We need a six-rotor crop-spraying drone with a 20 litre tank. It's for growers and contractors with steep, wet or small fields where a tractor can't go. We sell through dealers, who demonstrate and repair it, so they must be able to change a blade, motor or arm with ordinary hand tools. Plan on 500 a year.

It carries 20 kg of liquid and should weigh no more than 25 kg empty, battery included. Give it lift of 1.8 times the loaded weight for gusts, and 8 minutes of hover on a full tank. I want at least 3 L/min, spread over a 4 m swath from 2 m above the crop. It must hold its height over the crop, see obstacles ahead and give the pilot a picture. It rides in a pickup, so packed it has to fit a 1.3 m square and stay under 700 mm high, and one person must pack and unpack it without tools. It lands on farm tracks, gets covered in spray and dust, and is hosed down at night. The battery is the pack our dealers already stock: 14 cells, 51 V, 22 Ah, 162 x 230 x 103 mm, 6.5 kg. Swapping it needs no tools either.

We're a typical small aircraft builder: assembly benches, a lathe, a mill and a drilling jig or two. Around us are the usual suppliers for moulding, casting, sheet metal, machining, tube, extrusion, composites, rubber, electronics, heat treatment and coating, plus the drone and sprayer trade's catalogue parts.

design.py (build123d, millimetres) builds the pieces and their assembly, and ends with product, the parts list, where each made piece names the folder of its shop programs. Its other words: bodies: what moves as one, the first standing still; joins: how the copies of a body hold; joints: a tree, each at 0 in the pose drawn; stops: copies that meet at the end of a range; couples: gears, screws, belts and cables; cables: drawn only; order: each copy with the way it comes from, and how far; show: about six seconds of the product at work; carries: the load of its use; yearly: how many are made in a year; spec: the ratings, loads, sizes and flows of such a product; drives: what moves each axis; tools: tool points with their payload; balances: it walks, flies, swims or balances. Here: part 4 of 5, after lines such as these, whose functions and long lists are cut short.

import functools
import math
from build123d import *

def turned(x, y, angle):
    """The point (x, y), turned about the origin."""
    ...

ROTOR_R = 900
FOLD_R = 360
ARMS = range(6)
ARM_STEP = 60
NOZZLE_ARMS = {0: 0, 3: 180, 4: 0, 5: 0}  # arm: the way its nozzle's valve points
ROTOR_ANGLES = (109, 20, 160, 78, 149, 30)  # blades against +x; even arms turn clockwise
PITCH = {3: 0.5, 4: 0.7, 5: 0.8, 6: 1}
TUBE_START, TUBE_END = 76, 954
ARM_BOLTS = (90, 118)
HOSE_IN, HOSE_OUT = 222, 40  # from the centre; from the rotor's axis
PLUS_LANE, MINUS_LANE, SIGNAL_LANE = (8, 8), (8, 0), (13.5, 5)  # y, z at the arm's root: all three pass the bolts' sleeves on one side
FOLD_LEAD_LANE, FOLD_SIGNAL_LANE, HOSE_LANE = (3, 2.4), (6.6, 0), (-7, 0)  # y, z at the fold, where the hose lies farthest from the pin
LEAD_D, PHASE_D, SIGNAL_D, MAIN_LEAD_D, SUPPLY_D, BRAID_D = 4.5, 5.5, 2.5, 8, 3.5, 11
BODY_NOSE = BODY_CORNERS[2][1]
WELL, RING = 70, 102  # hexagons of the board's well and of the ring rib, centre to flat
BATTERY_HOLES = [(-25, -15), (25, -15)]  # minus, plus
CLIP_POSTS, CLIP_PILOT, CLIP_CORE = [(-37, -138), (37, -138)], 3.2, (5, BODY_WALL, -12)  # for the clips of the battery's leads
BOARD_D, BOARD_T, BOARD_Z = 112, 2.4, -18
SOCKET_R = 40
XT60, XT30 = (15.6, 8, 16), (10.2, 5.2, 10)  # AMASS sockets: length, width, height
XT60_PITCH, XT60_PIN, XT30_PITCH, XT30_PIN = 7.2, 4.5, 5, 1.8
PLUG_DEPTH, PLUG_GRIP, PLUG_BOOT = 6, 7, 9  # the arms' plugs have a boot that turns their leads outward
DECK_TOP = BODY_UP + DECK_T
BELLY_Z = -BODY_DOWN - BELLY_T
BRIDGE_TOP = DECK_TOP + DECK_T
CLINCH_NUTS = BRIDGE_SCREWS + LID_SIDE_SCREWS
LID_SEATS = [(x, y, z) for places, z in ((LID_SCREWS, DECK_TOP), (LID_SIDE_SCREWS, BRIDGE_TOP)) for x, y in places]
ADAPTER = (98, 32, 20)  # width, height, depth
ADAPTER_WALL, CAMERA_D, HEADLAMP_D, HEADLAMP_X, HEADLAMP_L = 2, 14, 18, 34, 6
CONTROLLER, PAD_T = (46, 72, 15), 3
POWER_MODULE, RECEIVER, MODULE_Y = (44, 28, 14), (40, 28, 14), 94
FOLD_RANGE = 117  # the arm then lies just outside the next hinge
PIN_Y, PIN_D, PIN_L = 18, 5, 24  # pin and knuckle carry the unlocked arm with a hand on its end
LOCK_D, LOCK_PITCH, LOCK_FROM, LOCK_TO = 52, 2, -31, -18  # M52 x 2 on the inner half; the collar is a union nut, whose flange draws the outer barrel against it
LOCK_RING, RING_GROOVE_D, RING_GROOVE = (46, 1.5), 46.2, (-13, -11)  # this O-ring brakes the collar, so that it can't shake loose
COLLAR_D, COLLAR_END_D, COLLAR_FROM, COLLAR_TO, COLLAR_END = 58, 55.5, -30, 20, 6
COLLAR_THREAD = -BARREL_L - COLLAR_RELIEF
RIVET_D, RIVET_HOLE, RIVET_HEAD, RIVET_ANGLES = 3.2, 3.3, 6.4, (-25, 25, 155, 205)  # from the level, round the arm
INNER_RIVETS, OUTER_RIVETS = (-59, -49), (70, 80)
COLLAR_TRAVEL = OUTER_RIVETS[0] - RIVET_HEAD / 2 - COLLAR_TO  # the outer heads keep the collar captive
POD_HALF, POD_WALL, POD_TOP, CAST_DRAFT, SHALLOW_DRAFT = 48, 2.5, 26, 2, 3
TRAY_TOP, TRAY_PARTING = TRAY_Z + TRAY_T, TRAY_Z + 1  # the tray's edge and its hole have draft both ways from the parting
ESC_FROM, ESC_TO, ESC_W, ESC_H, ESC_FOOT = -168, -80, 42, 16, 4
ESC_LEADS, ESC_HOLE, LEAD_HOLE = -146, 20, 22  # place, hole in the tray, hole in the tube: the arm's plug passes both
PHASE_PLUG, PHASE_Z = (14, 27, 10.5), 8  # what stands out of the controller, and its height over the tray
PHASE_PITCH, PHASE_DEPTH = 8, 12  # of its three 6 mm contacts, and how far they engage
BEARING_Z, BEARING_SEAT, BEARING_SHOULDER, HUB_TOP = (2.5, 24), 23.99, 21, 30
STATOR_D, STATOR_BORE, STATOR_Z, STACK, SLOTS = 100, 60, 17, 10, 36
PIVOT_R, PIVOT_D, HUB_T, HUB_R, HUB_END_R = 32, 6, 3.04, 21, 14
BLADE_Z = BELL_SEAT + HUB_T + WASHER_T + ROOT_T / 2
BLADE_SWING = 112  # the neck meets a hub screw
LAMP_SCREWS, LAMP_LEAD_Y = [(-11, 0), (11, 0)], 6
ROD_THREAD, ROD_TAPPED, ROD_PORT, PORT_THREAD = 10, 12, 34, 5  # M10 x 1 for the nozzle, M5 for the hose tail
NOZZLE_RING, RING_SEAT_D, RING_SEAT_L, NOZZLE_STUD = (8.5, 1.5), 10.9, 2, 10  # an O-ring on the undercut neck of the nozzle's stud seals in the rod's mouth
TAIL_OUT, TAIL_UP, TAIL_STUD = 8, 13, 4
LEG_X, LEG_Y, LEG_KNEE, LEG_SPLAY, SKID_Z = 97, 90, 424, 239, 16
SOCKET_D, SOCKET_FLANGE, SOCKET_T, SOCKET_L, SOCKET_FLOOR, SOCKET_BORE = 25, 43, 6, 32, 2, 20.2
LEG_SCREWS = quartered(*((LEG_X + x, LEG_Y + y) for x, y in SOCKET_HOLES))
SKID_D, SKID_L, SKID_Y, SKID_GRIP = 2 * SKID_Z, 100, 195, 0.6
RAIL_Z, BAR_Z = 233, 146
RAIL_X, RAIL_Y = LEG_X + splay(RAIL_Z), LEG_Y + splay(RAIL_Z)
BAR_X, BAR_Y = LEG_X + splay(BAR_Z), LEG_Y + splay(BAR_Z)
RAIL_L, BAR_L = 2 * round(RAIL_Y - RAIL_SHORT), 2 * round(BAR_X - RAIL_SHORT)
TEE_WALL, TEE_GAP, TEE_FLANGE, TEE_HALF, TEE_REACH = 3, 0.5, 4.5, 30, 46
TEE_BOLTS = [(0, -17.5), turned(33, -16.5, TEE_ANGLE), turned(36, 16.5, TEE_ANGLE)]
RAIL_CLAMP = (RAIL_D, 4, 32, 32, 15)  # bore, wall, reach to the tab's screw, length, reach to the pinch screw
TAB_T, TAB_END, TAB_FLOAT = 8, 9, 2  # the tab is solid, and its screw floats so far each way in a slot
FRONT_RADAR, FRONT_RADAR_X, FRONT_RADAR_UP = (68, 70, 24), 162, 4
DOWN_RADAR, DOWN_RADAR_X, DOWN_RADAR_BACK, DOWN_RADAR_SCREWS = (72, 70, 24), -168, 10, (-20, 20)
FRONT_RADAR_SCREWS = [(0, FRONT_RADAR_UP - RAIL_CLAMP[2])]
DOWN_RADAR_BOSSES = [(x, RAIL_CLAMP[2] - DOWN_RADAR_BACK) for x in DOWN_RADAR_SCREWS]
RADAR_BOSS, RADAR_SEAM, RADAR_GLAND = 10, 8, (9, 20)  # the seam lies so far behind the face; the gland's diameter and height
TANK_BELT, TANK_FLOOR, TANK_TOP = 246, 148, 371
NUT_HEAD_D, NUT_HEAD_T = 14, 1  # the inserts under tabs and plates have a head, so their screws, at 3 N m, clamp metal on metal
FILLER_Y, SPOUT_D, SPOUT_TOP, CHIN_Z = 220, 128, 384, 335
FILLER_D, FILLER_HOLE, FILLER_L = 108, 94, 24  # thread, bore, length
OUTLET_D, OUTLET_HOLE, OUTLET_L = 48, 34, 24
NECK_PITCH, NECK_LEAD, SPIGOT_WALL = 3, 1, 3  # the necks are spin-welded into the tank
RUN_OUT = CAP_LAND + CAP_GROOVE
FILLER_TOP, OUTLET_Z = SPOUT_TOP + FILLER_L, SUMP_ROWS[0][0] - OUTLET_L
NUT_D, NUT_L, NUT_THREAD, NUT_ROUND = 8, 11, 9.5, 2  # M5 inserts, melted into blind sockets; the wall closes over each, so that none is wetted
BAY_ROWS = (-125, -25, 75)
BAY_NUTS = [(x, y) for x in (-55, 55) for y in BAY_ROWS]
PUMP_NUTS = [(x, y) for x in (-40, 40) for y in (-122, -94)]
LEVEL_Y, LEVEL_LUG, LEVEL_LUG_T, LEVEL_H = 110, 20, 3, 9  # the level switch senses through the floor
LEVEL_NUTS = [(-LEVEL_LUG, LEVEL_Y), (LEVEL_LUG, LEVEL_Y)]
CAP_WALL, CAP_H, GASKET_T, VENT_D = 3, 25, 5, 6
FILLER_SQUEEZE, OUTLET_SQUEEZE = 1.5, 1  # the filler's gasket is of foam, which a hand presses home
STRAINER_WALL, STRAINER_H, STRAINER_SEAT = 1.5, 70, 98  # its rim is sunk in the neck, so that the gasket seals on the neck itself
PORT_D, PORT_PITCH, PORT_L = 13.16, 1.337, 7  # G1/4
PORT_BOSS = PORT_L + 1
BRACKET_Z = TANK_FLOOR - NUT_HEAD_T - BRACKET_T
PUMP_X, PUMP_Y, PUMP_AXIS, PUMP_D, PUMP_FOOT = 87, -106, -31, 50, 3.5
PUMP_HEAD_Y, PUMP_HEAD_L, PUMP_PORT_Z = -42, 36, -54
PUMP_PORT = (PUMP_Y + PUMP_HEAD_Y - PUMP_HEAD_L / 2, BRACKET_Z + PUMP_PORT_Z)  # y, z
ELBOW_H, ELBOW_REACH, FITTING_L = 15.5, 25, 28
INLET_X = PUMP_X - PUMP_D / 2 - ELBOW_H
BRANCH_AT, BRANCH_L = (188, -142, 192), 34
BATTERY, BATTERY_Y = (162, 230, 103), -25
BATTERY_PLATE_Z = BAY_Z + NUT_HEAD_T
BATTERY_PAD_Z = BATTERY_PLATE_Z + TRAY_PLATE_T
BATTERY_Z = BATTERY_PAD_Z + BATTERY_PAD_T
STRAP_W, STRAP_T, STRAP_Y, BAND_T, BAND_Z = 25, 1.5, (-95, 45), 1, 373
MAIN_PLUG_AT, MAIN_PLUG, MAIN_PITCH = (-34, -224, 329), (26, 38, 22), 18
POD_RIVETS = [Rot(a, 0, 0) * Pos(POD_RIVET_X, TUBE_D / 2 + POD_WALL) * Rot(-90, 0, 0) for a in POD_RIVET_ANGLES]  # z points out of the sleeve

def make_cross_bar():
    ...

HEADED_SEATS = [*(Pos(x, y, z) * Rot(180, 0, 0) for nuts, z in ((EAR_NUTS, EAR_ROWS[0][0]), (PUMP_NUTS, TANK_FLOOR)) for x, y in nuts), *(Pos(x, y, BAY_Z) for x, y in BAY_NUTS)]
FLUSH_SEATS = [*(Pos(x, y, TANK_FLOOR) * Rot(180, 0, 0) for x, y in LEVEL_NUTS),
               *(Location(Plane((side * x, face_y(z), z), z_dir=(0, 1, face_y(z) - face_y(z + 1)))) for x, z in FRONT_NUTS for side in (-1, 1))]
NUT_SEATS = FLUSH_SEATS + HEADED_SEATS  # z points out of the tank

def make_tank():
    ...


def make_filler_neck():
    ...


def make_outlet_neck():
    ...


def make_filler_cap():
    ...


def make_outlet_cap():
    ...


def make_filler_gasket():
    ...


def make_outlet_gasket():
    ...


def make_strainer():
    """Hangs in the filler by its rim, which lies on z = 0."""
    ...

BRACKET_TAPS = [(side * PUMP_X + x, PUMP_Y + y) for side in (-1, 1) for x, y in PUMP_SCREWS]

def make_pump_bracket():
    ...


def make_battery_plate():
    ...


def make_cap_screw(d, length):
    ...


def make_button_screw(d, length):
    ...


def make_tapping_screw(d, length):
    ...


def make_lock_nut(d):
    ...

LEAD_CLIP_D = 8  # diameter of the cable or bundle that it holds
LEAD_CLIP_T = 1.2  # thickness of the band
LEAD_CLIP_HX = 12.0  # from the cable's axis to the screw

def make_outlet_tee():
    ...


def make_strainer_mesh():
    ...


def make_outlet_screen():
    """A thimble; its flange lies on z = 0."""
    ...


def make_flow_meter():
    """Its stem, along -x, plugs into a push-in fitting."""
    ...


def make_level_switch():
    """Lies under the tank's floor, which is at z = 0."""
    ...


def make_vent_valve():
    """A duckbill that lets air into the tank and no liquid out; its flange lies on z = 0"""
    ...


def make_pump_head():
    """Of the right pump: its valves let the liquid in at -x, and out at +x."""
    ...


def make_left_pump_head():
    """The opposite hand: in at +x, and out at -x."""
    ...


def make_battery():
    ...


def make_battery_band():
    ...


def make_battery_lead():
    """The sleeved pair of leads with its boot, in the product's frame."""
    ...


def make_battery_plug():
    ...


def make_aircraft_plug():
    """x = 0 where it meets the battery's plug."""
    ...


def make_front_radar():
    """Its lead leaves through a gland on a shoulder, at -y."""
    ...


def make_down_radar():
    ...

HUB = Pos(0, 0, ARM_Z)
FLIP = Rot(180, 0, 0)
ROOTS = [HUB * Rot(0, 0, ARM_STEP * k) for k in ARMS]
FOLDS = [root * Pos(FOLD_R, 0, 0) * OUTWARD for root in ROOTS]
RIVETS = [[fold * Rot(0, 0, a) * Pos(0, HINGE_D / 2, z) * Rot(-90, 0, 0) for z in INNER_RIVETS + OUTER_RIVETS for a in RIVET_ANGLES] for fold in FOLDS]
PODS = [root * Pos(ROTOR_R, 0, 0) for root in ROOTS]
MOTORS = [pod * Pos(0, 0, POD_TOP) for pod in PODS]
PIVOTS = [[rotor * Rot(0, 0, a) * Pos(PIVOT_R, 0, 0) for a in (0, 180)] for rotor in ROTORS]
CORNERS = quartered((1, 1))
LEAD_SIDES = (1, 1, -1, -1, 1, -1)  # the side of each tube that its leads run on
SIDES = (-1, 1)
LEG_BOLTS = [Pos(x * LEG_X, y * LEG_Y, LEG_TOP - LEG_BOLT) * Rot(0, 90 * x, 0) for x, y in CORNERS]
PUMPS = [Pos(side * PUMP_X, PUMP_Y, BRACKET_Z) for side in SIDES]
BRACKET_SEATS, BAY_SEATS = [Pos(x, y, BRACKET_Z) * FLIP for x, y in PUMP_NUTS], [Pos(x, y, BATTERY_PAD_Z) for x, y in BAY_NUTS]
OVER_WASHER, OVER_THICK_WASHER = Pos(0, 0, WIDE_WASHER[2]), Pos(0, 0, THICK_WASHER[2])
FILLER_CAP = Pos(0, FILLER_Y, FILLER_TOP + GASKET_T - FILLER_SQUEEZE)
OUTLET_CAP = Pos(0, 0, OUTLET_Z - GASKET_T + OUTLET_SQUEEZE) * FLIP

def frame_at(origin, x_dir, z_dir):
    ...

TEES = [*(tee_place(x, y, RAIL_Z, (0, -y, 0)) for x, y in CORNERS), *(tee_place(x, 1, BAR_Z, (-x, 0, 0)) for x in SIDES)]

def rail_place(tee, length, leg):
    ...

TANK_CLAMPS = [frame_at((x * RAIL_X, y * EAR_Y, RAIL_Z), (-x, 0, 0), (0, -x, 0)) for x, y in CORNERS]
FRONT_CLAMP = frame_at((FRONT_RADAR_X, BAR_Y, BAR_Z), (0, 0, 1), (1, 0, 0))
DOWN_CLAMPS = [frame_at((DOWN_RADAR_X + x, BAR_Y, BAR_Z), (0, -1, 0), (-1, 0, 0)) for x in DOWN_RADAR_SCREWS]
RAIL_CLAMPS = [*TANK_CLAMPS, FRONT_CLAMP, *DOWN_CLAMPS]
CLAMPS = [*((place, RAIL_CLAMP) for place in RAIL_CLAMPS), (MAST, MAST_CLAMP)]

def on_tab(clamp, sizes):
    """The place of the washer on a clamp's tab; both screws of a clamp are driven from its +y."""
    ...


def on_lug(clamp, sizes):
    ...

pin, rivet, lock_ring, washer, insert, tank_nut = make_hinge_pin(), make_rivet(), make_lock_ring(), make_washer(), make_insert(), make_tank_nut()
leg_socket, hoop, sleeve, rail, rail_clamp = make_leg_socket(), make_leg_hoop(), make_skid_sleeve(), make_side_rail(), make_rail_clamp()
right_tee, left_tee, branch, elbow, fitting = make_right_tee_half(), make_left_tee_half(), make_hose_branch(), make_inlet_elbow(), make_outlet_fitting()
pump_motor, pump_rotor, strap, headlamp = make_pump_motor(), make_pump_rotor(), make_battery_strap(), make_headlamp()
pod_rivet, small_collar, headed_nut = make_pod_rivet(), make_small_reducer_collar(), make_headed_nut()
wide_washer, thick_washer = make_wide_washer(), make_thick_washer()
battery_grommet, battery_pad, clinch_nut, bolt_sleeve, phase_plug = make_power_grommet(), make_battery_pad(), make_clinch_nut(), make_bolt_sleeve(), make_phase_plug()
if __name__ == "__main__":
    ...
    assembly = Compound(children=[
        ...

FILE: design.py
        *[place * Pos(0, 0, SOCKET_D / 2) * make_button_screw(4, 35) for place in LEG_BOLTS],  # Leg bolt
        *[place * FLIP * Pos(0, 0, SOCKET_D / 2) * make_lock_nut(4) for place in LEG_BOLTS],  # Leg nut
        *[Pos(x * (LEG_X + LEG_SPLAY), y * SKID_Y + SKID_L / 2, SKID_Z) * Rot(90, 0, 0) * sleeve for x, y in CORNERS],  # Skid sleeve
        *[rail_place(TEES[j], RAIL_L, RAIL_Y) * rail for j in (1, 0)],  # Side rail
        rail_place(TEES[4], BAR_L, BAR_X) * make_cross_bar(),  # Cross bar-1
        *[place * right_tee for place in TEES],  # Right tee half
        *[place * left_tee for place in TEES],  # Left tee half
        *[place * Pos(x, y, TEE_GAP + TEE_FLANGE) * make_tapping_screw(4.2, 16) for place in TEES for x, y in TEE_BOLTS],  # Tee screw
        *[place * rail_clamp for place in RAIL_CLAMPS],  # Rail clamp
        *[on_lug(place, sizes) * make_cap_screw(4, 16) for place, sizes in CLAMPS],  # Clamp screw
        *[on_tab(place, sizes) * wide_washer for place, sizes in CLAMPS],  # Tab washer
        *[on_tab(place, RAIL_CLAMP) * OVER_WASHER * make_cap_screw(5, 18) for place in TANK_CLAMPS],  # Tank screw
        *[on_tab(place, RAIL_CLAMP) * OVER_WASHER * make_cap_screw(5, 18) for place in (FRONT_CLAMP, *DOWN_CLAMPS)],  # Radar screw
        Pos(FRONT_RADAR_X, BAR_Y + TAB_T / 2, BAR_Z + FRONT_RADAR_UP) * Rot(-90, 0, 0) * make_front_radar(),  # Front radar-1
        Pos(DOWN_RADAR_X, BAR_Y - DOWN_RADAR_BACK, BAR_Z - TAB_T / 2) * FLIP * make_down_radar(),  # Down radar-1

        make_tank(),  # Tank-1
        *[place * tank_nut for place in FLUSH_SEATS],  # Tank nut
        *[place * headed_nut for place in HEADED_SEATS],  # Headed nut
        Pos(0, FILLER_Y, SPOUT_TOP) * make_filler_neck(),  # Filler neck-1
        Pos(0, 0, OUTLET_Z + OUTLET_L) * FLIP * make_outlet_neck(),  # Outlet neck-1
        Pos(0, FILLER_Y, FILLER_TOP - STRAINER_WALL) * make_strainer(),  # Strainer-1
        Pos(0, FILLER_Y, FILLER_TOP - STRAINER_WALL) * make_strainer_mesh(),  # Strainer mesh-1
        Pos(0, 0, OUTLET_Z) * make_outlet_screen(),  # Outlet screen-1
        FILLER_CAP * Pos(0, 0, -GASKET_T) * make_filler_gasket(),  # Filler gasket-1
        FILLER_CAP * make_filler_cap(),  # Filler cap-1
        FILLER_CAP * Pos(0, 0, CAP_WALL) * make_vent_valve(),  # Vent valve-1
        OUTLET_CAP * Pos(0, 0, -GASKET_T) * make_outlet_gasket(),  # Outlet gasket-1
        OUTLET_CAP * make_outlet_cap(),  # Outlet cap-1
        OUTLET_CAP * Pos(0, 0, PORT_BOSS) * make_outlet_tee(),  # Outlet tee-1
        Pos(0, LEVEL_Y, TANK_FLOOR) * make_level_switch(),  # Level switch-1
        *[Pos(x, y, TANK_FLOOR - LEVEL_LUG_T) * FLIP * make_button_screw(5, 10) for x, y in LEVEL_NUTS],  # Switch screw
        Pos(0, 0, BRACKET_Z) * make_pump_bracket(),  # Pump bracket-1
        *[place * thick_washer for place in BRACKET_SEATS + BAY_SEATS],  # Plate washer
        *[place * OVER_THICK_WASHER * make_button_screw(5, 16) for place in BRACKET_SEATS],  # Bracket screw
        PUMPS[0] * pump_motor,  # Left pump motor-1
        PUMPS[0] * pump_rotor,  # Left pump rotor-1
        PUMPS[0] * make_left_pump_head(),  # Left pump head-1
        PUMPS[1] * pump_motor,  # Pump motor-1
        PUMPS[1] * pump_rotor,  # Pump rotor-1
        PUMPS[1] * make_pump_head(),  # Pump head-1
        *[Pos(x, y, BRACKET_Z - PUMP_FOOT) * FLIP * make_button_screw(4, 8) for x, y in BRACKET_TAPS],  # Pump screw
        *[frame_at((side * (PUMP_X - PUMP_D / 2), *PUMP_PORT), (0, 1, 0), (-side, 0, 0)) * elbow for side in SIDES],  # Inlet elbow
        *[frame_at((side * (PUMP_X + PUMP_D / 2), *PUMP_PORT), (0, 1, 0), (side, 0, 0)) * fitting for side in SIDES],  # Outlet fitting
        Pos(INLET_X, PUMP_PORT[0] + ELBOW_REACH, PUMP_PORT[1]) * Rot(0, 0, 90) * make_flow_meter(),  # Flow meter-1
        *[Pos(side * BRANCH_AT[0], *BRANCH_AT[1:]) * branch for side in SIDES],  # Hose branch

        Pos(0, BATTERY_Y, BATTERY_PLATE_Z) * make_battery_plate(),  # Battery plate-1
        *[place * OVER_THICK_WASHER * make_button_screw(5, 12) for place in BAY_SEATS],  # Bay screw
        *[Pos(0, y, BATTERY_PAD_Z) * battery_pad for y in BAY_ROWS],  # Battery pad
        Pos(0, BATTERY_Y, BATTERY_Z) * make_battery(),  # Battery-1
        Pos(0, BATTERY_Y, BAND_Z) * make_battery_band(),  # Battery band-1
        make_battery_lead(),  # Battery lead-1
        Pos(MAIN_PLUG_AT) * make_battery_plug(),  # Battery plug-1
        Pos(MAIN_PLUG_AT) * Pos(MAIN_PLUG[0] / 2, 0, 0) * make_aircraft_plug(),  # Aircraft plug-1
        *[Pos(0, y, BATTERY_PLATE_Z) * strap for y in STRAP_Y],  # Battery strap
    ])


# ======== The product


def made(material, finish, **more):
    return {"material": material, "finish": finish, **more}


def unit(name, material, finish, grams, **more):
    return {"bought": name, "material": material, "finish": finish, "grams": grams, **more}


def thread(male, d, pitch, start, end):
    return {"male": male, "d": d, "pitch": pitch, "from": list(start), "to": list(end)}


def tapped(d, places, start, end):
    return [thread(False, d, PITCH[d], (x, y, start), (x, y, end)) for x, y in places]


def screw(name):
    return {"bought": name, "material": "stainless steel 304", "finish": "stainless steel"}


def copies(piece, count, k=0):
    """The names of the k-th set of so many copies."""
    return [f"{piece}-{k * count + j + 1}" for j in range(count)]


def one(piece, k=0):
    return f"{piece}-{k + 1}"


def point(place, *xyz):
    return [round(v, 2) for v in (place * Pos(*xyz)).position]


def way(place, *xyz):
    return [round(v, 5) for v in ((place * Pos(*xyz)).position - place.position).normalized()]


ALU, HARD_ALU, SOFT_ALU, DIE_CAST, NYLON = "aluminium 6061-T6", "aluminium 7075-T6", "aluminium 5052-H32", "aluminium A380", "PA6-GF30"
ANODISED, PAINTED, BLACK, NATURAL = "black anodised", "black paint", "black plastic", "#efece2 plastic"
STUD = [thread(True, PORT_D, PORT_PITCH, (0, 0, 0), (0, 0, -PORT_L))]
STATOR = "wound outrunner motor stator 100 x 10, 36 slots, 100 rpm/V, 120 A"
PUMP = "diaphragm pump, {}-hand ports, with brushless motor and driver with PWM speed input and a speed and current signal, 51 V 60 W, 3.5 L/min, 0.45 MPa"
RIGHT_PUMP, LEFT_PUMP = PUMP.format("right"), PUMP.format("left")
PUMP_PORTS = [thread(False, PORT_D, PORT_PITCH, *((side * x, PUMP_HEAD_Y - PUMP_HEAD_L / 2, PUMP_PORT_Z) for x in (PUMP_D / 2, PUMP_D / 2 - PORT_L - 2))) for side in SIDES]
NOZZLE = "spray nozzle with lock nut, diaphragm valve 0.7 bar, screen and fan tip 110-02, 0.88 L/min at 3.7 bar"
REDUCER = "push-in hose reducer 8 to 6 mm"
SEALANT = "polyurethane adhesive sealant, which cures to a rubber"
RIVET = "closed-end blind rivet 3.2 x 9.5, dome, all A4 stainless, grip 3.5 to 5"
TUBE = "carbon fibre tube 40 x 36 x {}, 3K, with an insulating outer ply of glass, cut and drilled"
PACK = "lithium battery pack 14S 51 V 22 Ah, with protection board (cuts off a short circuit), thermistor and anti-spark plug"

MADE = {
    "Body": made(NYLON, "#ececec plastic"),
    "Deck": made(ALU, ANODISED),
    "Belly plate": made(ALU, "#ececec paint"),
    "Controller bridge": made(ALU, ANODISED),
    "Canopy": made("ASA", "#173f86 plastic"),
    "Lid": made("ASA", "#f2f2f2 plastic"),
    "Canopy seal": made("foam", "black foam"),
    "Controller pad": made("foam", "grey foam"),
    "Camera adapter": made("ASA", BLACK),
    "Distribution board": made("FR4", BLACK),
    "Mast clamp": made("aluminium 6063-T6", ANODISED),
    "Lead grommet": made("foam", "black foam"),
    "Rear loom grommet": made("rubber EPDM", "black rubber"),
    "Front loom grommet": made("rubber EPDM", "black rubber"),
    "Inner hinge": made(HARD_ALU, ANODISED, threads=[thread(True, LOCK_D, LOCK_PITCH, (0, 0, LOCK_TO), (0, 0, LOCK_FROM))]),
    "Outer hinge": made(HARD_ALU, ANODISED),
    "Lock collar": made(ALU, ANODISED, threads=[thread(False, LOCK_D, LOCK_PITCH, (0, 0, COLLAR_FROM), (0, 0, COLLAR_THREAD))]),
    "Motor pod": made(DIE_CAST, PAINTED),
    "Pod clamp": made(DIE_CAST, PAINTED),
    "Controller hood": made(NYLON, "#26272a plastic"),
    "Lamp cap": made("PC", "clear"),
    "Lamp board": made("FR4", "white plastic"),
    "Motor base": made(DIE_CAST, PAINTED),
    "Motor bell": made(DIE_CAST, PAINTED),
    "Motor shaft": made("alloy steel 42CrMo4", "blackened steel"),
    "Lower hub plate": made(ALU, ANODISED),
    "Upper hub plate": made(ALU, ANODISED),
    "Clockwise blade": made(NYLON, "#323133 plastic"),
    "Anticlockwise blade": made(NYLON, "#323133 plastic"),
    "Nozzle plate": made(ALU, ANODISED),
    "Rod holder": made("rubber EPDM", "black rubber"),
    "Drop rod": made(ALU, ANODISED),
    "Leg socket": made(ALU, ANODISED),
    "Leg hoop": made(ALU, ANODISED),
    "Skid sleeve": made("rubber EPDM", "black rubber"),
    "Side rail": made(ALU, ANODISED),
    "Cross bar": made(ALU, ANODISED),
    "Right tee half": made(NYLON, BLACK),
    "Left tee half": made(NYLON, BLACK),
    "Rail clamp": made("aluminium 6063-T6", ANODISED),
    "Tank": made("HDPE", NATURAL),
    "Filler neck": made("HDPE", NATURAL, threads=[thread(True, FILLER_D, NECK_PITCH, (0, 0, FILLER_L - NECK_LEAD), (0, 0, 0))]),
    "Outlet neck": made("HDPE", NATURAL, threads=[thread(True, OUTLET_D, NECK_PITCH, (0, 0, OUTLET_L - NECK_LEAD), (0, 0, 0))]),
    "Strainer": made("PP", "white plastic"),
    "Filler gasket": made("foam", "black foam"),
    "Filler cap": made("PP", "#1668d0 plastic", threads=[thread(False, FILLER_D, NECK_PITCH, (0, 0, CAP_WALL - CAP_H), (0, 0, -RUN_OUT))]),
    "Outlet gasket": made("rubber EPDM", "black rubber"),
    "Outlet cap": made("PP", "#dcdcd8 plastic", threads=[thread(False, OUTLET_D, NECK_PITCH, (0, 0, CAP_WALL - CAP_H), (0, 0, -RUN_OUT))]),
    "Pump bracket": made(SOFT_ALU, ANODISED),
    "Battery plate": made(SOFT_ALU, ANODISED),
    "Battery pad": made("rubber EPDM", "black rubber"),
}

BOUGHT = {
    "Inner tube": unit(TUBE.format(270), "carbon fibre", "#2b2627 plastic", 99),
    "Outer tube": unit(TUBE.format(580), "carbon fibre", "#2b2627 plastic", 213),
    "Stator core": unit(STATOR, "electrical steel", "grey steel", 210),
    "Stator windings": unit(STATOR, "copper", "copper", 190),
    "Magnet ring": unit("outrunner motor rotor ring 107 x 12, 40 neodymium magnets N40SH", "steel", "nickel", 89),
    "Speed controller": unit("potted field-oriented speed controller 14S 120 A, with 12 V lamp output", "aluminium", "grey anodised", 135),
    "Phase plug": unit("keyed three-pole motor plug, 6 mm contacts at 8 mm pitch, 120 A, for 10 AWG leads", "nylon", BLACK, 18),
    "Bearing inner ring": {"bought": "BEARING 6901 2RS", "material": "steel", "finish": "bright steel"},
    "Bearing outer ring": {"bought": "BEARING 6901 2RS", "material": "steel", "finish": "bright steel"},
    "Circlip": unit("shaft circlip DIN 471 12 x 1, groove 11.5 x 1.1", "spring steel", "blackened spring steel", 0.5, flexible=True),
    "Wave washer": unit("wave spring washer 12 x 18 x 0.2, for 12 mm shaft, 25 N", "spring steel", "bright steel", 0.216, flexible=True),
    "Shim": unit("shim ring DIN 988 12 x 18 x 0.2", "spring steel", "bright steel", 0.2),
    "Blade bush": unit("knurled moulded-in bush 6.1 x 13 x 6.5", "brass", "brass", 5.7),
    "Bolt sleeve": unit("round spacer M4 x 50, bore 4.3, outside 7 h8, chamfered", "stainless steel 304", "stainless steel", 9.5),
    "Leg sleeve": unit("aluminium round spacer M4 x 50, bore 4.3, outside 7, chamfered", "aluminium 6061-T6", "aluminium", 3.2),
    "Lock ring": {"bought": "ORING {}x{}".format(*LOCK_RING), "material": "rubber NBR"},
    "Nozzle ring": {"bought": "ORING {}x{}".format(*NOZZLE_RING), "material": "rubber FKM"},
    "Clinch nut": {"bought": "CLINCH M3"},
    "Hinge pin": unit(f"hardened and ground dowel pin {PIN_D} h6 x {PIN_L}", "stainless steel 420", "stainless steel", 3.6),
    "Pivot bolt": unit("button head screw M6 x 25, class 10.9, plain shank 14, zinc flake", "alloy steel", "zinc steel", 6.6, threads=[thread(True, PIVOT_D, PITCH[6], (0, 0, -14), (0, 0, -25))]),
    "Lid gasket": unit("self-adhesive closed-cell EPDM sponge strip 7 x 3, 690 long, its ends bonded", "foam", "black foam", 2),
    "Tail lead seal": unit(SEALANT, "rubber", "black rubber", 0.1),
    "Nose lead seal": unit(SEALANT, "rubber", "black rubber", 0.1),
    "Lid washer": unit("nylon sealing washer 3.2 x 6 x 0.5", "nylon", "white plastic", 0.02),
    "Tab washer": unit("large washer ISO 7093 M5, 5.3 x 15 x 1", "stainless steel 304", "stainless steel", 1.2),
    "Plate washer": unit("thick washer DIN 7349 M5, 5.3 x 15 x 2", "stainless steel 304", "stainless steel", 2.4),
    "Holder spacer": unit("round spacer M4 x 3.5, bore 4.3, outside 6", "stainless steel 304", "stainless steel", 0.4),
    "Lead clip": unit("nylon P-clip 8 mm, 10 wide, M4, black", "pa6", BLACK, 0.8, flexible=True),
    "Lead bush": unit("open nylon bushing for a 22 mm hole", "nylon", BLACK, 0.6),
    "Hose bush": unit("open nylon bushing for an 11.4 mm hole", "nylon", BLACK, 0.3),
    "Deck bush": unit("open nylon bushing for a 9 mm hole", "nylon", BLACK, 0.2),
    "Slot bush": unit("oval nylon bushing for a slot 30 x 11", "nylon", BLACK, 0.6),
    "Fold strap": unit("hook-and-loop strap 20 x 400, low profile", "webbing", "#1c1c1e plastic", 4, flexible=True),
    "Vent valve": unit("duckbill vent valve for a 6 mm hole, 3 mm wall", "silicone", "#1668d0 rubber", 0.4),
    "Rivet": unit(RIVET, "stainless steel 316", "stainless steel", 0.8, set=True),  # set wet, in the joint's epoxy
    "Pod rivet": unit(RIVET, "stainless steel 316", "stainless steel", 0.8, set=True),
    "Blade washer": unit("ptfe washer 6.2 x 27 x 1", "PTFE", "white plastic", 1.2),
    "Hood tie": unit("cable tie 4.8 x 250, nylon, 220 N", "nylon", BLACK, 1.5, flexible=True),
    "Insert": {"bought": "INSERT M3x4"},
    "Tank nut": unit("blind heat-set insert M5 for polyethylene, 8 x 11, knurled and barbed", "brass", "brass", 3, threads=tapped(5, [(0, 0)], 0, -NUT_THREAD)),
    "Headed nut": unit("blind heat-set insert M5 for polyethylene, 8 x 11, with a head 14 x 1, knurled and barbed", "brass", "brass", 4, threads=tapped(5, [(0, 0)], NUT_HEAD_T, -NUT_THREAD)),
    "Battery grommet": unit("rubber grommet for a 12 mm hole, 12 x 8, 3 mm panel", "rubber", "black rubber", 1.03, flexible=True),
    "Arm socket": unit("XT60 board socket, 60 A", "nylon", "#f0b418 plastic", 4),
    "Arm plug": unit("XT60 plug with angled boot, 60 A", "nylon", "#f0b418 plastic", 5),
    "Small socket": unit("XT30 board socket, 15 A", "nylon", "#f0b418 plastic", 1),
    "Small plug": unit("XT30 plug, 15 A", "nylon", "#f0b418 plastic", 1),
    "Flight controller": unit("agricultural flight controller 5 V 3 W, inertial sensors and barometer", "aluminium", ANODISED, 87),
    "Power module": unit("power module 51 V to 5 V 3 A and 12 V 3 A, fused, with a CAN hub whose ports carry 12 V", "aluminium", "grey anodised", 48),
    "Receiver": unit("radio receiver and video transmitter 2.4 GHz, 12 V 4 W, with a powered camera port", "ABS", BLACK, 32),
    "Satellite receiver": unit("satellite receiver and compass 5 V, on its mast", "ASA", "#3a3a3c plastic", 55, threads=tapped(5, [(0, 0)], 0, 12)),
    "Front radar": unit("millimetre-wave obstacle radar 12 V 2 W, sealed", "PC", BLACK, 110, threads=tapped(5, FRONT_RADAR_SCREWS, 0, RADAR_BOSS + 1)),
    "Down radar": unit("millimetre-wave height radar 12 V 2 W, sealed", "PC", BLACK, 100, threads=tapped(5, DOWN_RADAR_BOSSES, 0, RADAR_BOSS + 1)),
    "Camera": unit("pilot camera 12 V 1 W, sealed", "glass", BLACK, 12),
    "Headlamp": unit("LED headlamp 12 V 1 W, sealed", "PC", "white plastic", 8),
    "Status lamp": unit("LED status lamp 5 V 0.3 W", "PC", "#f3e6e0 plastic", 5),
    "Battery": unit(PACK, "lithium cells", "#a9d6d0 plastic", 6400),
    "Battery band": unit(PACK, "webbing", "#7d726c plastic", 20),
    "Battery lead": unit(PACK, "copper", "black rubber", 70),
    "Battery plug": unit(PACK, "nylon", "#f0b418 plastic", 40),
    "Aircraft plug": unit("anti-spark power plug QS10, 10 mm contacts, 180 A continuous, 400 A peak", "nylon", BLACK, 40),
    "Battery strap": unit("hook-and-loop battery strap 25 x 650", "webbing", "#3a3638 plastic", 18, flexible=True),
    "Pump motor": unit(RIGHT_PUMP, "aluminium", BLACK, 190),
    "Pump rotor": unit(RIGHT_PUMP, "steel", "steel", 90),
    "Pump head": unit(RIGHT_PUMP, "PP", "#1d1d22 plastic", 110, threads=PUMP_PORTS),
    "Left pump motor": unit(LEFT_PUMP, "aluminium", BLACK, 190),
    "Left pump rotor": unit(LEFT_PUMP, "steel", "steel", 90),
    "Left pump head": unit(LEFT_PUMP, "PP", "#1d1d22 plastic", 110, threads=PUMP_PORTS),
    "Strainer mesh": unit("cup of woven polypropylene filter mesh 81 x 70, 0.5 mm openings", "PP", "white plastic", 3),
    "Outlet screen": unit("flanged thimble screen 30 x 40, 50 mesh, 0.3 mm openings", "stainless steel 316", "stainless steel", 7),
    "Outlet tee": unit("push-in water tee G1/4 for 10 mm hose, all plastic", "acetal", BLACK, 26, threads=STUD),
    "Inlet elbow": unit("push-in water elbow G1/4 for 10 mm hose, all plastic", "acetal", BLACK, 22, threads=STUD),
    "Outlet fitting": unit("push-in fitting G1/4, 8 mm tube, long, 10 bar", "stainless steel 316", "nickel", 20, threads=STUD),
    "Flow meter": unit("pulse flow meter 0.2 to 6 L/min, 5 V", "acetal", BLACK, 28),
    "Level switch": unit("capacitive liquid level switch 5 V, potted, senses through the wall", "ABS", BLACK, 12),
    "Hose branch": unit("push-in Y branch, 8 mm tube", "PBT", "#22305c plastic", 10),
    "Hose reducer": unit(REDUCER, "PBT", BLACK, 5),
    "Reducer collar": unit(REDUCER, "acetal", "#1f3fb0 plastic", 0.5),
    "Small reducer collar": unit(REDUCER, "acetal", "#1f3fb0 plastic", 0.3),
    "Hose tail": unit("swivel hose elbow M5, 6 mm hose, with sealing ring", "stainless steel 316", "stainless steel", 3, threads=[thread(True, PORT_THREAD, PITCH[5], (0, 0, 0), (0, 0, -TAIL_STUD))]),
    "Nozzle body": unit(NOZZLE, "PP", BLACK, 38, threads=[thread(True, ROD_THREAD, 1, (0, 0, RING_SEAT_L), (0, 0, NOZZLE_STUD))]),
    "Nozzle cap": unit(NOZZLE, "PP", "#d81e14 plastic", 9),
    "Nozzle tip": unit(NOZZLE, "acetal", "#f2b41c plastic", 2),

    **{name: screw(size) for name, size in {
        "Arm bolt": "ISO4762 M4x60", "Socket screw": "ISO4762 M4x60", "Motor screw": "ISO4762 M4x16", "Pinch screw": "ISO4762 M4x30", "Hub screw": "ISO4762 M4x10",
        "Tank screw": "ISO4762 M5x18", "Radar screw": "ISO4762 M5x18", "Mast screw": "ISO4762 M5x18", "Clamp screw": "ISO4762 M4x16",
        "Cover screw": "ISO7380 M3x10", "Lid screw": "ISO7380 M3x10", "Controller screw": "ISO7380 M3x10", "Rod screw": "ISO7380 M3x10",
        "Hood screw": "ISO7380 M3x8", "Bridge screw": "ISO7380 M3x8",
        "Pump screw": "ISO7380 M4x8", "Plate screw": "ISO7380 M4x10", "Holder screw": "ISO7380 M4x16", "Leg bolt": "ISO7380 M4x35",
        "Bay screw": "ISO7380 M5x12", "Switch screw": "ISO7380 M5x10", "Bracket screw": "ISO7380 M5x16",
        "Board screw": "TAPPING 2.9x9.5", "Adapter screw": "TAPPING 2.9x9.5", "Lamp screw": "TAPPING 2.2x6.5", "Clip screw": "TAPPING 4.2x16", "Tee screw": "TAPPING 4.2x16",
        "Arm nut": "ISO10511 M4", "Leg nut": "ISO10511 M4", "Pivot nut": "ISO7040 M6", "Arm washer": "ISO7089 M4", "Holder washer": "ISO7089 M4"}.items()},
}

ON_ARM = {"Outer hinge": 1, "Outer tube": 1, "Lead bush": 1, "Motor pod": 1, "Pod clamp": 1, "Pinch screw": 4, "Pod rivet": 2, "Motor screw": 4, "Speed controller": 1,
          "Controller screw": 2, "Phase plug": 1, "Controller hood": 1, "Hood screw": 2, "Hood tie": 1, "Lamp cap": 1, "Lamp board": 1, "Lamp screw": 2, "Motor base": 1,
          "Stator core": 1, "Stator windings": 1, "Bearing outer ring": 2, "Nozzle plate": 1}
ON_NOZZLE_ARM = {"Holder screw": 2, "Holder washer": 2, "Holder spacer": 2, "Hose bush": 1, "Rod holder": 1, "Drop rod": 1, "Rod screw": 2, "Hose tail": 1, "Nozzle ring": 1,
                 "Nozzle body": 1, "Nozzle cap": 1, "Nozzle tip": 1, "Hose reducer": 1, "Reducer collar": 1, "Small reducer collar": 1}
ON_ROTOR = {"Motor bell": 1, "Magnet ring": 1, "Motor shaft": 1, "Circlip": 1, "Wave washer": 1, "Shim": 1, "Bearing inner ring": 2, "Lower hub plate": 1, "Upper hub plate": 1,
            "Hub screw": 4, "Pivot bolt": 2, "Pivot nut": 2, "Blade washer": 4}
NOZZLE_OF = {k: n for n, k in enumerate(NOZZLE_ARMS)}
PLAIN_OF = {k: n for n, k in enumerate(k for k in ARMS if k not in NOZZLE_ARMS)}
TOP, BELOW = [0, 0, 1], [0, 0, -1]
UNLOCKED = 360 * COLLAR_TRAVEL / LOCK_PITCH


def sets(pieces, k):
    return [name for piece, count in pieces.items() for name in copies(piece, count, k)]


def blades(k):
    return copies("Anticlockwise blade" if k % 2 else "Clockwise blade", 2, k // 2)


def spin(k):
    return 1 if k % 2 else -1


def stowed(k):
    """The rotor stands across its arm, and both blades lie back along it."""
    turn = (ARM_STEP * k + 90 - ROTOR_ANGLES[k] + 180) % 360 - 180
    return {f"rotor {k + 1}": turn, f"blade {k + 1}a": 90, f"blade {k + 1}b": -90}


ALL_STOWED = {joint: value for k in ARMS for joint, value in stowed(k).items()}


def room_to_fold(k):
    """The blades are stowed, the collar is run back, and the arms ahead have swung out of the way."""
    ahead = [(k + j) % len(ARMS) + 1 for j in range(3)]
    return {**ALL_STOWED, **{f"lock {n}.turn": UNLOCKED for n in ahead}, **{f"fold {n}": angle for n, angle in zip(ahead[:0:-1], (75, 112))}}


bodies, joins, joints, stops, couples, drives = {"frame": ["Body-1"]}, [], [], [], [], []
for k in ARMS:
    n = k + 1
    bodies[f"arm {n}"] = sets(ON_ARM, k) + (sets(ON_NOZZLE_ARM, NOZZLE_OF[k]) if k in NOZZLE_OF else copies("Plate screw", 2, PLAIN_OF[k]))
    outer_rivets = copies("Rivet", len(OUTER_RIVETS) * len(RIVET_ANGLES), 2 * k + 1)
    bodies[f"arm {n}"] += outer_rivets
    bodies[f"collar {n}"] = [one("Lock collar", k)]
    bodies[f"rotor {n}"] = sets(ON_ROTOR, k)
    joints += [
        {"name": f"fold {n}", "type": "hinge", "on": "frame", "moves": f"arm {n}", "at": point(ROOTS[k], FOLD_R, PIN_Y, 0), "axis": TOP, "range": [0, FOLD_RANGE],
         "after": room_to_fold(k), "holds_by": [one("Lock collar", k), one("Inner hinge", k)]},  # folded, the next arm's strap holds it
        {"name": f"lock {n}", "type": "turn-slide", "on": f"arm {n}", "moves": f"collar {n}", "at": point(FOLDS[k], 0, 0, 0), "axis": way(ROOTS[k], 1, 0, 0),
         "range": {"slide": [0, COLLAR_TRAVEL], "turn": [0, UNLOCKED]}, "holds_by": [one("Lock ring", k), one("Lock collar", k)]},
        {"name": f"rotor {n}", "type": "hinge", "on": f"arm {n}", "moves": f"rotor {n}", "at": point(MOTORS[k], 0, 0, BEARING_Z[1]), "axis": TOP}]
    stops += [{"joint": f"fold {n}", "at": at, "between": [one("Outer hinge", k), one("Inner hinge", k)]} for at in (0, FOLD_RANGE)]
    stops += [{"joint": f"lock {n}.slide", "at": at, "between": [one("Lock collar", k), name]} for at, name in ((0, one("Outer hinge", k)), (COLLAR_TRAVEL, outer_rivets[0]))]
    couples.append({"follows": f"lock {n}.slide", "drive": f"lock {n}.turn", "ratio": LOCK_PITCH / 360,
                    "between": [one("Lock collar", k), one("Inner hinge", k)]})  # after six turns the collar is off the thread, and only slides on
    drives.append({"joint": f"rotor {n}", "by": [one("Stator core", k), one("Magnet ring", k)], "rated": 3.8, "peak": 11.4, "speed": 30600})  # 0.095 N m/A at 40 and 120 A; hover takes 3.1 N m
    for j, (letter, name) in enumerate(zip("ab", blades(k))):
        bodies[f"blade {n}{letter}"] = [name, one("Blade bush", 2 * k + j)]
        joins.append([name, one("Blade bush", 2 * k + j), "overmould"])
        joints.append({"name": f"blade {n}{letter}", "type": "hinge", "on": f"rotor {n}", "moves": f"blade {n}{letter}", "at": point(PIVOTS[k][j], 0, 0, BLADE_Z), "axis": TOP,
                       "range": [-BLADE_SWING, BLADE_SWING], "holds_by": [one("Blade washer", 4 * k + 2 * j), name]})
    joins += [[one(a, k), one(b, k), how] for a, b, how in (
        ("Inner hinge", "Inner tube", "glue"), ("Outer hinge", "Outer tube", "glue"), ("Hinge pin", "Inner hinge", "glue"), ("Motor pod", "Outer tube", "clamp"),
        ("Pod clamp", "Outer tube", "clamp"), ("Hood tie", "Outer tube", "tie"), ("Lamp cap", "Outer tube", "glue"), ("Stator core", "Motor base", "glue"),
        ("Magnet ring", "Motor bell", "glue"), ("Motor shaft", "Motor bell", "press"), ("Circlip", "Motor shaft", "snap"), ("Arm plug", "Arm socket", "press"),
        ("Phase plug", "Speed controller", "press"), ("Lead bush", "Outer tube", "glue"), ("Fold strap", "Inner tube", "tie"))]  # the lamp cap's glue is silicone, which a knife parts
    joins += [[one("Arm socket", k), "Distribution board-1", "solder"]]
    joins += [[ring, one("Motor base", k), "press"] for ring in copies("Bearing outer ring", 2, k)]
    joins += [[ring, one("Motor shaft", k), "press"] for ring in copies("Bearing inner ring", 2, k)]  # a j5 push fit, which the wave washer overcomes
PUMP_PARTS = [[f"{pump} {part}-1" for part in ("motor", "rotor", "head")] for pump in ("Left pump", "Pump")]
for j, side in enumerate(("left", "right")):
    bodies[f"{side} pump rotor"] = [PUMP_PARTS[j][1]]
    joints.append({"name": f"{side} pump", "type": "hinge", "on": "frame", "moves": f"{side} pump rotor", "at": point(PUMPS[j], 0, 0, PUMP_AXIS), "axis": [0, 1, 0]})
    drives.append({"joint": f"{side} pump", "by": PUMP_PARTS[j][:2], "rated": 0.15, "peak": 0.3, "speed": 18000})

LOOM_GROMMETS = ["Rear loom grommet-1", "Front loom grommet-1"]
TANK_NUTS = copies("Tank nut", len(FLUSH_SEATS)) + copies("Headed nut", len(HEADED_SEATS))
HOOP_AT = [one("Leg hoop", (x + 1) // 2) for x, _ in CORNERS]
RAIL_AT = [one("Side rail", (x + 1) // 2) for x, _ in CORNERS]
joins += [
    *([name, "Body-1", "press"] for name in copies("Insert", 6)),  # knurled, and melted in
    *([name, "Tank-1", "press"] for name in TANK_NUTS),  # likewise
    ["Status lamp-1", "Body-1", "glue"],
    *([name, "Body-1", "snap"] for name in copies("Battery grommet", 2)),
    *([name, "Body-1", "press"] for name in LOOM_GROMMETS + copies("Lead grommet", len(ARMS))),
    *([name, "Deck-1", "press"] for name in copies("Clinch nut", len(CLINCH_NUTS))),
    *([name, "Deck-1", "glue"] for name in copies("Deck bush", 2)),
    ["Tail lead seal-1", "Deck bush-1", "glue"], ["Nose lead seal-1", "Deck bush-2", "glue"], ["Lid gasket-1", "Canopy-1", "glue"],
    *([name, "Camera adapter-1", "glue"] for name in ("Camera-1", *copies("Headlamp", 2))),
    *([name, "Deck-1", "glue"] for name in ("Power module-1", "Receiver-1", "Canopy seal-1")),  # on adhesive tape, as are controller and pads
    ["Controller pad-1", "Controller bridge-1", "glue"], ["Flight controller-1", "Controller pad-1", "glue"],
    *([name, "Battery plate-1", "glue"] for name in copies("Battery pad", len(BAY_ROWS))),
    *([one("Small socket", j), "Distribution board-1", "solder"] for j in range(3)),
    *([one("Small plug", j), one("Small socket", j), "press"] for j in range(3)),
    *([one("Drop rod", j), one("Rod holder", j), "press"] for j in range(4)),
    *([one("Hose bush", j), one("Pod clamp", k), "glue"] for k, j in NOZZLE_OF.items()),
    *([one("Slot bush", j), one("Inner tube", k), "glue"] for k, j in NOZZLE_OF.items()),
    ["Mast clamp-1", "Inner tube-1", "clamp"],
    *([one("Skid sleeve", j), hoop_name, "press"] for j, hoop_name in enumerate(HOOP_AT)),
    *([one(half, j), tube, "clamp"] for half in ("Right tee half", "Left tee half")
      for j, tubes in enumerate([*zip(HOOP_AT, RAIL_AT), *((name, "Cross bar-1") for name in copies("Leg hoop", 2))]) for tube in tubes),
    *([one("Rail clamp", j), tube, "clamp"] for j, tube in enumerate(RAIL_AT + 3 * ["Cross bar-1"])),
    ["Filler neck-1", "Tank-1", "weld"], ["Outlet neck-1", "Tank-1", "weld"], ["Strainer mesh-1", "Strainer-1", "weld"],
    ["Vent valve-1", "Filler cap-1", "snap"],
    ["Flow meter-1", "Inlet elbow-2", "press"], ["Aircraft plug-1", "Battery plug-1", "press"],  # a push-in collet, and sprung contacts as in all plugs
    *([name, "Battery-1", "tie"] for name in (*copies("Battery strap", 2), "Battery band-1")),
    ["Battery lead-1", "Battery-1", "glue"], ["Battery plug-1", "Battery lead-1", "solder"],  # the pack is sold with its lead soldered on and sealed in a boot
    *([one("Nozzle cap", j), one("Nozzle body", j), "snap"] for j in range(4)),  # a quarter-turn bayonet
]


# ---- Order of assembly


def put(names, source=None, travel=None, **more):
    step = {"put": [names] if isinstance(names, str) else list(names), **more}
    return step if source is None else {**step, "from": source, "travel": travel}


def built(name, steps, source=None, travel=None, **more):
    return [{"group": name, "steps": steps}, put("@" + name, source, travel, **more)]


def every(piece, count=1):
    return copies(piece, count * len(ARMS))


def arm_steps(k):
    """On the bench, from the inner tube out to the lamp."""
    n, out = k + 1, way(ROOTS[k], 1, 0, 0)
    back, plugged = [-v for v in out], [[(PHASE_DEPTH + 2) * v for v in out], [0, 0, 30]]
    steps = [put(one("Inner tube", k)), put(one("Inner hinge", k), out, 70), put(one("Lock ring", k), out, 25), put(one("Outer hinge", k), out, 20), put(one("Hinge pin", k), TOP, 45),
             put(one("Lock collar", k), out, 125), put(one("Outer tube", k), out, 90), put(one("Lead bush", k), TOP, 12), put(one("Fold strap", k), in_place="tied")]
    steps += [put(name, way(place, 0, 0, 1), 20) for name, place in zip(copies("Rivet", len(RIVETS[k]), k), RIVETS[k])]
    steps += [put(one("Motor pod", k), TOP, 40), put(one("Pod clamp", k), BELOW, 40), put(copies("Pinch screw", 4, k), BELOW, 40),
              *(put(name, way(PODS[k] * seat, 0, 0, 1), 20) for name, seat in zip(copies("Pod rivet", 2, k), POD_RIVETS)),
              put(one("Speed controller", k), TOP, 30), put(copies("Controller screw", 2, k), TOP, 30)]  # its leads, with their plugs on, are drawn through the empty tubes
    lower, upper = zip(copies("Bearing outer ring", 2, k), copies("Bearing inner ring", 2, k))
    rotor = built(f"bell {n}", [put(one("Motor bell", k)), put(one("Magnet ring", k), BELOW, 30), put(one("Motor shaft", k), TOP, 50)], TOP, 45)
    steps.append(put(one("Phase plug", k), path=plugged))  # it is on the motor's leads, and both slide home along the arm
    # A sleeve through the empty lower seat backs the upper bearing's inner ring while the shaft goes in; the lower bearing follows, pressed on both rings at once
    steps += built(f"motor {n}", [put(one("Motor base", k)), put(upper, TOP, 15), put([one("Stator core", k), one("Stator windings", k)], TOP, 30),
                                  put(one("Wave washer", k), TOP, 10), put(one("Shim", k), TOP, 10), *rotor, put(lower, BELOW, 15), put(one("Circlip", k), BELOW, 10)], path=plugged)
    steps += [put(copies("Motor screw", 4, k), BELOW, 55), put(one("Controller hood", k), TOP, 40), put(copies("Hood screw", 2, k), TOP, 30), put(one("Hood tie", k), in_place="tied")]
    steps += built(f"lamp {n}", [put(one("Lamp cap", k)), put(one("Lamp board", k), back, 15), put(copies("Lamp screw", 2, k), back, 15)], out, 15)
    steps.append(put(one("Nozzle plate", k), BELOW, 15))
    if k in NOZZLE_OF:
        j = NOZZLE_OF[k]
        steps += [put([one("Slot bush", j), one("Hose bush", j)], BELOW, 12), put(one("Rod holder", j), BELOW, 15), put(copies("Holder spacer", 2, j), BELOW, 10),
                  put(copies("Holder washer", 2, j), BELOW, 10), put(copies("Holder screw", 2, j), BELOW, 25), put(one("Drop rod", j), BELOW, 40), put(one("Hose tail", j), out, 15),
                  *(put(name, way(ROOTS[k], 0, side, 0), 15) for name, side in zip(copies("Rod screw", 2, j), SIDES)),
                  *built(f"nozzle {n}", [put([one(p, j) for p in ("Nozzle body", "Nozzle cap", "Nozzle tip")]), put(one("Nozzle ring", j), TOP, 15)], BELOW, 20),
                  put([one(p, j) for p in ("Hose reducer", "Reducer collar", "Small reducer collar")], out, 30)]
    else:
        steps.append(put(copies("Plate screw", 2, PLAIN_OF[k]), BELOW, 20))
    if k == 0:
        steps += [put("Mast clamp-1", back, 135), *clamp_steps(len(RAIL_CLAMPS), "Mast screw-1", put("Satellite receiver-1", TOP, 30))]
    return [*steps, put(one("Lead grommet", k), back, 15)]  # laid round the leads by its slits, behind their plugs


def propeller_steps(k):
    washers = copies("Blade washer", 4, k)
    wings = [step for wing, bush in zip(blades(k), copies("Blade bush", 2, k)) for step in built(f"moulded {wing}", [put(bush), put(wing, TOP, 15)], TOP, 30)]
    return [*built(f"propeller {k + 1}", [put(one("Lower hub plate", k)), put(copies("Pivot bolt", 2, k), BELOW, 30), put(washers[0::2], TOP, 30), *wings,
                                          put(washers[1::2], TOP, 20), put(one("Upper hub plate", k), TOP, 20), put(copies("Pivot nut", 2, k), TOP, 15)], TOP, 20),
            put(copies("Hub screw", 4, k), TOP, 35)]


def root_steps(k):
    """The plugs go ahead through the empty seat into the well, and the arm follows; the grommet keeps the leads aside while the sleeves go in."""
    return [*built(f"wired arm {k + 1}", arm_steps(k), way(ROOTS[k], 1, 0, 0), 100), put(copies("Bolt sleeve", 2, k), TOP, 55)]


def clamp_steps(j, screw, *carried):
    """A clamp is screwed to what it carries, and then pinched on its tube."""
    side = way(CLAMPS[j][0], 0, 1, 0)
    return [*carried, put(one("Tab washer", j), side, 10), put(screw, side, 25), put(one("Clamp screw", j), side, 25)]


def tee_steps(j):
    front, behind = way(TEES[j], 0, 0, 1), way(TEES[j], 0, 0, -1)
    return [put(one("Right tee half", j), front, 14), put(one("Left tee half", j), behind, 14), put(copies("Tee screw", 3, j), front, 18)]


def sideways(side):
    return [side, 0, 0]


AHEAD, ASTERN = [0, 1, 0], [0, -1, 0]
order = [
    put("Body-1"), put(copies("Insert", 6), TOP, 10), put(copies("Battery grommet", 2), BELOW, 12),
    *built("board", [put("Distribution board-1"), put(every("Arm socket") + copies("Small socket", 3), TOP, 10)], TOP, 60), put(every("Board screw"), TOP, 60),
    put("Belly plate-1", BELOW, 20), put(copies("Lead clip", 2), BELOW, 15), put(copies("Clip screw", 2), BELOW, 25),
    *(step for k in ARMS for step in root_steps(k)), put(copies("Leg sleeve", len(LEG_SCREWS)), TOP, 55),
    *built("deck", [put("Deck-1"), put(copies("Clinch nut", len(CLINCH_NUTS)), BELOW, 10), put(copies("Deck bush", 2), TOP, 10)], TOP, 20),
    put(every("Arm bolt", 2), TOP, 70), put(every("Arm washer", 2), BELOW, 15), put(every("Arm nut", 2), BELOW, 15),
    put(copies("Leg socket", 4), BELOW, 20), put(copies("Socket screw", len(LEG_SCREWS)), TOP, 70),
]
PLATE_WASHERS = copies("Plate washer", len(PUMP_NUTS) + len(BAY_NUTS))
gear = [
    put("Tank-1"), *(put(name, way(seat, 0, 0, 1), 15) for name, seat in zip(TANK_NUTS, NUT_SEATS)), put("Filler neck-1", TOP, 10), put("Outlet neck-1", BELOW, 10),
    put("Level switch-1", BELOW, 30), put(copies("Switch screw", 2), BELOW, 30),
    put("Battery plate-1", TOP, 70), put(PLATE_WASHERS[len(PUMP_NUTS):], TOP, 70), put(copies("Bay screw", len(BAY_NUTS)), TOP, 70), put(copies("Battery pad", len(BAY_ROWS)), TOP, 70),
    *built("strainer", [put("Strainer-1"), put("Strainer mesh-1", TOP, 80)], TOP, 80), put("Outlet screen-1", BELOW, 45),
    *built("filler cap", [put("Filler cap-1"), put("Filler gasket-1", BELOW, 30), put("Vent valve-1", TOP, 20)], TOP, 30),
    *built("outlet cap", [put("Outlet cap-1"), put("Outlet gasket-1", TOP, 30)], BELOW, 30), put("Outlet tee-1", BELOW, 15),
    put("Pump bracket-1", BELOW, 60), put(PLATE_WASHERS[:len(PUMP_NUTS)], BELOW, 60), put(copies("Bracket screw", len(PUMP_NUTS)), BELOW, 60),
    *(step for j, side in enumerate(SIDES) for step in (
        *built(f"pump {j + 1}", [put(PUMP_PARTS[j]), put(one("Inlet elbow", j), sideways(-side), 15),
                                 put(one("Outlet fitting", j), sideways(side), 15)], BELOW, 60),
        put(copies("Pump screw", 4, j), BELOW, 70))),
    put("Flow meter-1", path=[[0, 18, 0], [0, 0, -60]])]
for j, side in enumerate(SIDES):  # each hoop gets its rail and tees on the bench, where a driver reaches them from both sides
    hoop_name, corners = one("Leg hoop", j), [i for i, (x, _) in enumerate(CORNERS) if x == side]
    clamps = [put(one("Rail clamp", i), [0, CORNERS[i][1], 0], 130) for i in corners]
    gear += built(f"legs {j + 1}", [put(hoop_name), *(put(one("Skid sleeve", i), along=hoop_name) for i in corners),
                                    *built(f"rail {j + 1}", [put(one("Side rail", j)), *clamps], BELOW, 60), *(step for i in corners for step in tee_steps(i))], sideways(side), 120)
    gear += [step for i in corners for step in clamp_steps(i, one("Tank screw", i))]
order += built("landing gear", gear, BELOW, 150)
for j, (x, _) in enumerate(CORNERS):
    order += [put(one("Leg bolt", j), sideways(x), 40), put(one("Leg nut", j), sideways(-x), 15)]
order += built("cross bar", [put("Cross bar-1"), put("Rail clamp-5", sideways(1), 110), put("Rail clamp-7", sideways(-1), 120), put("Rail clamp-6", sideways(-1), 80),
                             *clamp_steps(4, "Radar screw-1", put("Front radar-1", AHEAD, 20)),
                             *clamp_steps(5, "Radar screw-2", put("Down radar-1", BELOW, 20)), *clamp_steps(6, "Radar screw-3")], BELOW, 160)
order += [step for j in (4, 5) for step in tee_steps(j)]
order += [
    put(copies("Hose branch", 2), BELOW, 150), put(every("Arm plug") + copies("Small plug", 3), TOP, 50), put(LOOM_GROMMETS, TOP, 60),
    put(["Power module-1", "Receiver-1", "Canopy seal-1"], TOP, 20), put("Status lamp-1", ASTERN, 20),
    *built("controller", [put("Controller bridge-1"), put("Controller pad-1", TOP, 20), put("Flight controller-1", TOP, 20)], TOP, 20), put(copies("Bridge screw", 4), TOP, 30),
    *built("nose", [put("Camera adapter-1"), put(["Camera-1", *copies("Headlamp", 2)], AHEAD, 20)], AHEAD, 20), put(copies("Adapter screw", 2), AHEAD, 35),
    put(["Tail lead seal-1", "Nose lead seal-1"], in_place="poured"), put("Canopy-1", TOP, 80), put(copies("Cover screw", 4), TOP, 30), put("Lid gasket-1", TOP, 20),
    put("Lid-1", TOP, 40), put(copies("Lid washer", len(LID_SEATS)), TOP, 40), put(copies("Lid screw", len(LID_SEATS)), TOP, 40),
    *(step for k in ARMS for step in propeller_steps(k)),
    put(["Battery-1", "Battery band-1", "Battery lead-1", "Battery plug-1"], path=[[0, 0, 8], [0, -320, 0]]),
    put(copies("Battery strap", 2), in_place="tied"), put("Aircraft plug-1", sideways(1), 20),
]


# ---- Cables and hoses


def cable(d, finish, *runs):
    """A cable along straight runs (body, place, corners); each corner is rounded as widely as its two straights allow."""
    stations = [(body, (place * Pos(corner)).position) for body, place, corners in runs for corner in corners]
    chords = [b - a for (_, a), (_, b) in zip(stations, stations[1:])]
    turns = [0, *(math.tan(math.radians(a.get_angle(b) / 2)) for a, b in zip(chords, chords[1:])), 0]
    widest = [chord.length / max(a + b, 0.001) for chord, a, b in zip(chords, turns, turns[1:])]
    leads = [0, *(turn * min(before, after, 10 * d) for turn, before, after in zip(turns[1:], widest, widest[1:])), 0]
    through, last = [], None
    for j, chord in enumerate(chords):
        along = chord.normalized()
        for (body, corner), lead in ((stations[j], leads[j]), (stations[j + 1], -leads[j + 1])):
            at = corner + along * lead
            if last is None or (at - last).length > d / 2:
                through.append([body, [round(v, 1) for v in at], [round(v, 3) for v in along]])
                last = at
    return {"d": d, "finish": finish, "through": through}


def fixed(*corners):
    return ("frame", Pos(), corners)


def in_body(*corners):
    return ("frame", HUB, corners)


def on_pod(k, *corners):
    return (f"arm {k + 1}", PODS[k], corners)


SLACK_FROM, SLACK_TO, SLACK_R, SLACK_QUARTERS = -458, -186, 11.5, 13  # three loose turns in the outer tube give the 50 mm that the fold takes


def across_fold(k, y, z):
    return [("frame", ROOTS[k], [(FOLD_R - 70, y, z), (FOLD_R - 30, y, z)]), on_pod(k, (FOLD_R + 30 - ROTOR_R, y, z), (FOLD_R + 70 - ROTOR_R, y, z))]


def through_fold(k, y, z):
    """Inside the arm, across its fold and through its slack."""
    step, start = (SLACK_TO - SLACK_FROM) / SLACK_QUARTERS, math.degrees(math.atan2(z, y))
    coil = [(SLACK_FROM + j * step, *turned(SLACK_R * math.sqrt(2), 0, start + 90 * j)) for j in range(1, SLACK_QUARTERS)]
    return [*across_fold(k, y, z), on_pod(k, (SLACK_FROM, y, z), *coil, (SLACK_TO, *turned(0.7 * SLACK_R, 0, start + 90 * SLACK_QUARTERS)))]


def sided(side, *corners):
    """Corners of the right side, or their mirror images on the left."""
    return [(side * x, y, z) for x, y, z in corners]


def in_quarter(k, *corners):
    """Corners of the first quadrant, mirrored into that of arm k."""
    x, y = turned(1, 0, ARM_STEP * k)
    return in_body(*((a if x > 0 else -a, b if y > -0.1 else -b, z) for a, b, z in corners))


RED, LEAD, HOSE = "#d8283a rubber", "black rubber", "#f1efe8 plastic"
PORT_Y, PORT_Z = CONTROLLER[1] / 2 - 2, BRIDGE_TOP + PAD_T + CONTROLLER[2] / 2  # the flight controller's sockets
LOW_PORT, HIGH_PORT = PORT_Z - 2, PORT_Z + 2
ARM_PLUG_Z, SMALL_PLUG_TOP = BOARD_Z + BOARD_T + XT60[2] + PLUG_BOOT - 4, BOARD_Z + BOARD_T + XT30[2] + PLUG_GRIP
PLUG_END = MAIN_PLUG_AT[0] + MAIN_PLUG[0] / 2 + 20
MODULE_END, MODULE_Z = MODULE_Y - POWER_MODULE[1] / 2, DECK_TOP + POWER_MODULE[2] / 2
GLAND_TOP = BAR_Z + FRONT_RADAR_UP + FRONT_RADAR[1] / 2 + RADAR_GLAND[1]
LAMP_BACK = BODY_NOSE + ADAPTER[2] - HEADLAMP_L
TEE_Z = OUTLET_Z - GASKET_T + OUTLET_SQUEEZE - PORT_BOSS - ELBOW_H - 2
FRONT_LEG = [(218, 192, 280), (166, 140, 352), (130, 104, 428), (120, 62, 456)]  # along the legs, to the body's underside
REAR_LEG = [(176, -124, 200), (176, -124, 300), (150, -104, 385), (126, -66, 452)]


def main_lead(j, finish, *corners):
    """From the plug, through its clip and its grommet, to the board."""
    (x, y), (post, clip) = BATTERY_HOLES[j], CLIP_POSTS[j]
    held, z = post - math.copysign(LEAD_CLIP_HX, post), BELLY_Z - LEAD_CLIP_T - LEAD_CLIP_D / 2
    return cable(MAIN_LEAD_D, finish, fixed(*corners), in_body((held, clip - 34, z), (held, clip - 5, z), (held, clip + 5, z), (held, clip + 21, z), (x, -74, -61), (x, y, -61), (x, y, -29), (x, y, BOARD_Z)))


def drive_leads(k):
    """Supply, signal, phases and lamp of one arm, and the braid that guards supply and signal in the fold."""
    leads, beyond = [], ARM_BOLTS[1] + 20
    for finish, side, (lane, z) in ((RED, 1, PLUS_LANE), (LEAD, -1, MINUS_LANE)):
        pin, y = side * XT60_PITCH / 2, LEAD_SIDES[k] * lane
        root = [(SOCKET_R + XT60[1] / 2, pin, ARM_PLUG_Z), (SOCKET_R + 9.5, pin, ARM_PLUG_Z), (WELL - 4, y, z), (TUBE_START + 4, y, z), (beyond, y, z), (HOSE_IN - 20, 6, 3 + 3 * side)]
        fold = through_fold(k, FOLD_LEAD_LANE[0], side * FOLD_LEAD_LANE[1])
        leads.append(cable(LEAD_D, finish, ("frame", ROOTS[k], root), *fold, on_pod(k, *((x, -side * 4.8, z) for x, z in ((ESC_LEADS - 20, 0), (ESC_LEADS, 0), (ESC_LEADS, TRAY_TOP))))))
    y, z = LEAD_SIDES[k] * SIGNAL_LANE[0], SIGNAL_LANE[1]
    if k % 3:
        well, way_in = in_quarter(k, (15, PORT_Y, LOW_PORT), (15, 53, LOW_PORT)), [(53.5, y, z)]
    else:
        well, way_in = in_quarter(k, (15, PORT_Y, HIGH_PORT), (15, 45, HIGH_PORT), (40, 47, HIGH_PORT), (40, 47, 16)), [(50, y, 12), (60, y, z)]
    leads.append(cable(SIGNAL_D, LEAD, well, ("frame", ROOTS[k], [*way_in, (TUBE_START + 4, y, z), (beyond, y, z), (HOSE_IN - 50, LEAD_SIDES[k] * 9, 13), (HOSE_IN + 35, 11, 7)]), *through_fold(k, *FOLD_SIGNAL_LANE),
                       on_pod(k, (ESC_LEADS - 18, 0, 5), (ESC_LEADS - 5, 0, 5), (ESC_LEADS - 5, 0, TRAY_TOP))))
    leads.append(cable(BRAID_D, "black fabric", *across_fold(k, FOLD_LEAD_LANE[0], 0)))
    leads.append(cable(2.5, LEAD, on_pod(k, (ESC_LEADS + 5, 0, TRAY_TOP), (ESC_LEADS + 5, 0, 5), (-100, 8, 10), (25, 8, 10), (42, 8, 0), (TUBE_END - ROTOR_R, LAMP_LEAD_Y, 0))))
    z = TRAY_TOP + PHASE_Z
    return leads + [cable(PHASE_D, LEAD, on_pod(k, (ESC_TO + PHASE_PLUG[0], y, z), (-46, y, z), (-38, y, POD_TOP + STATOR_Z - 4))) for y in (-PHASE_PITCH, 0, PHASE_PITCH)]
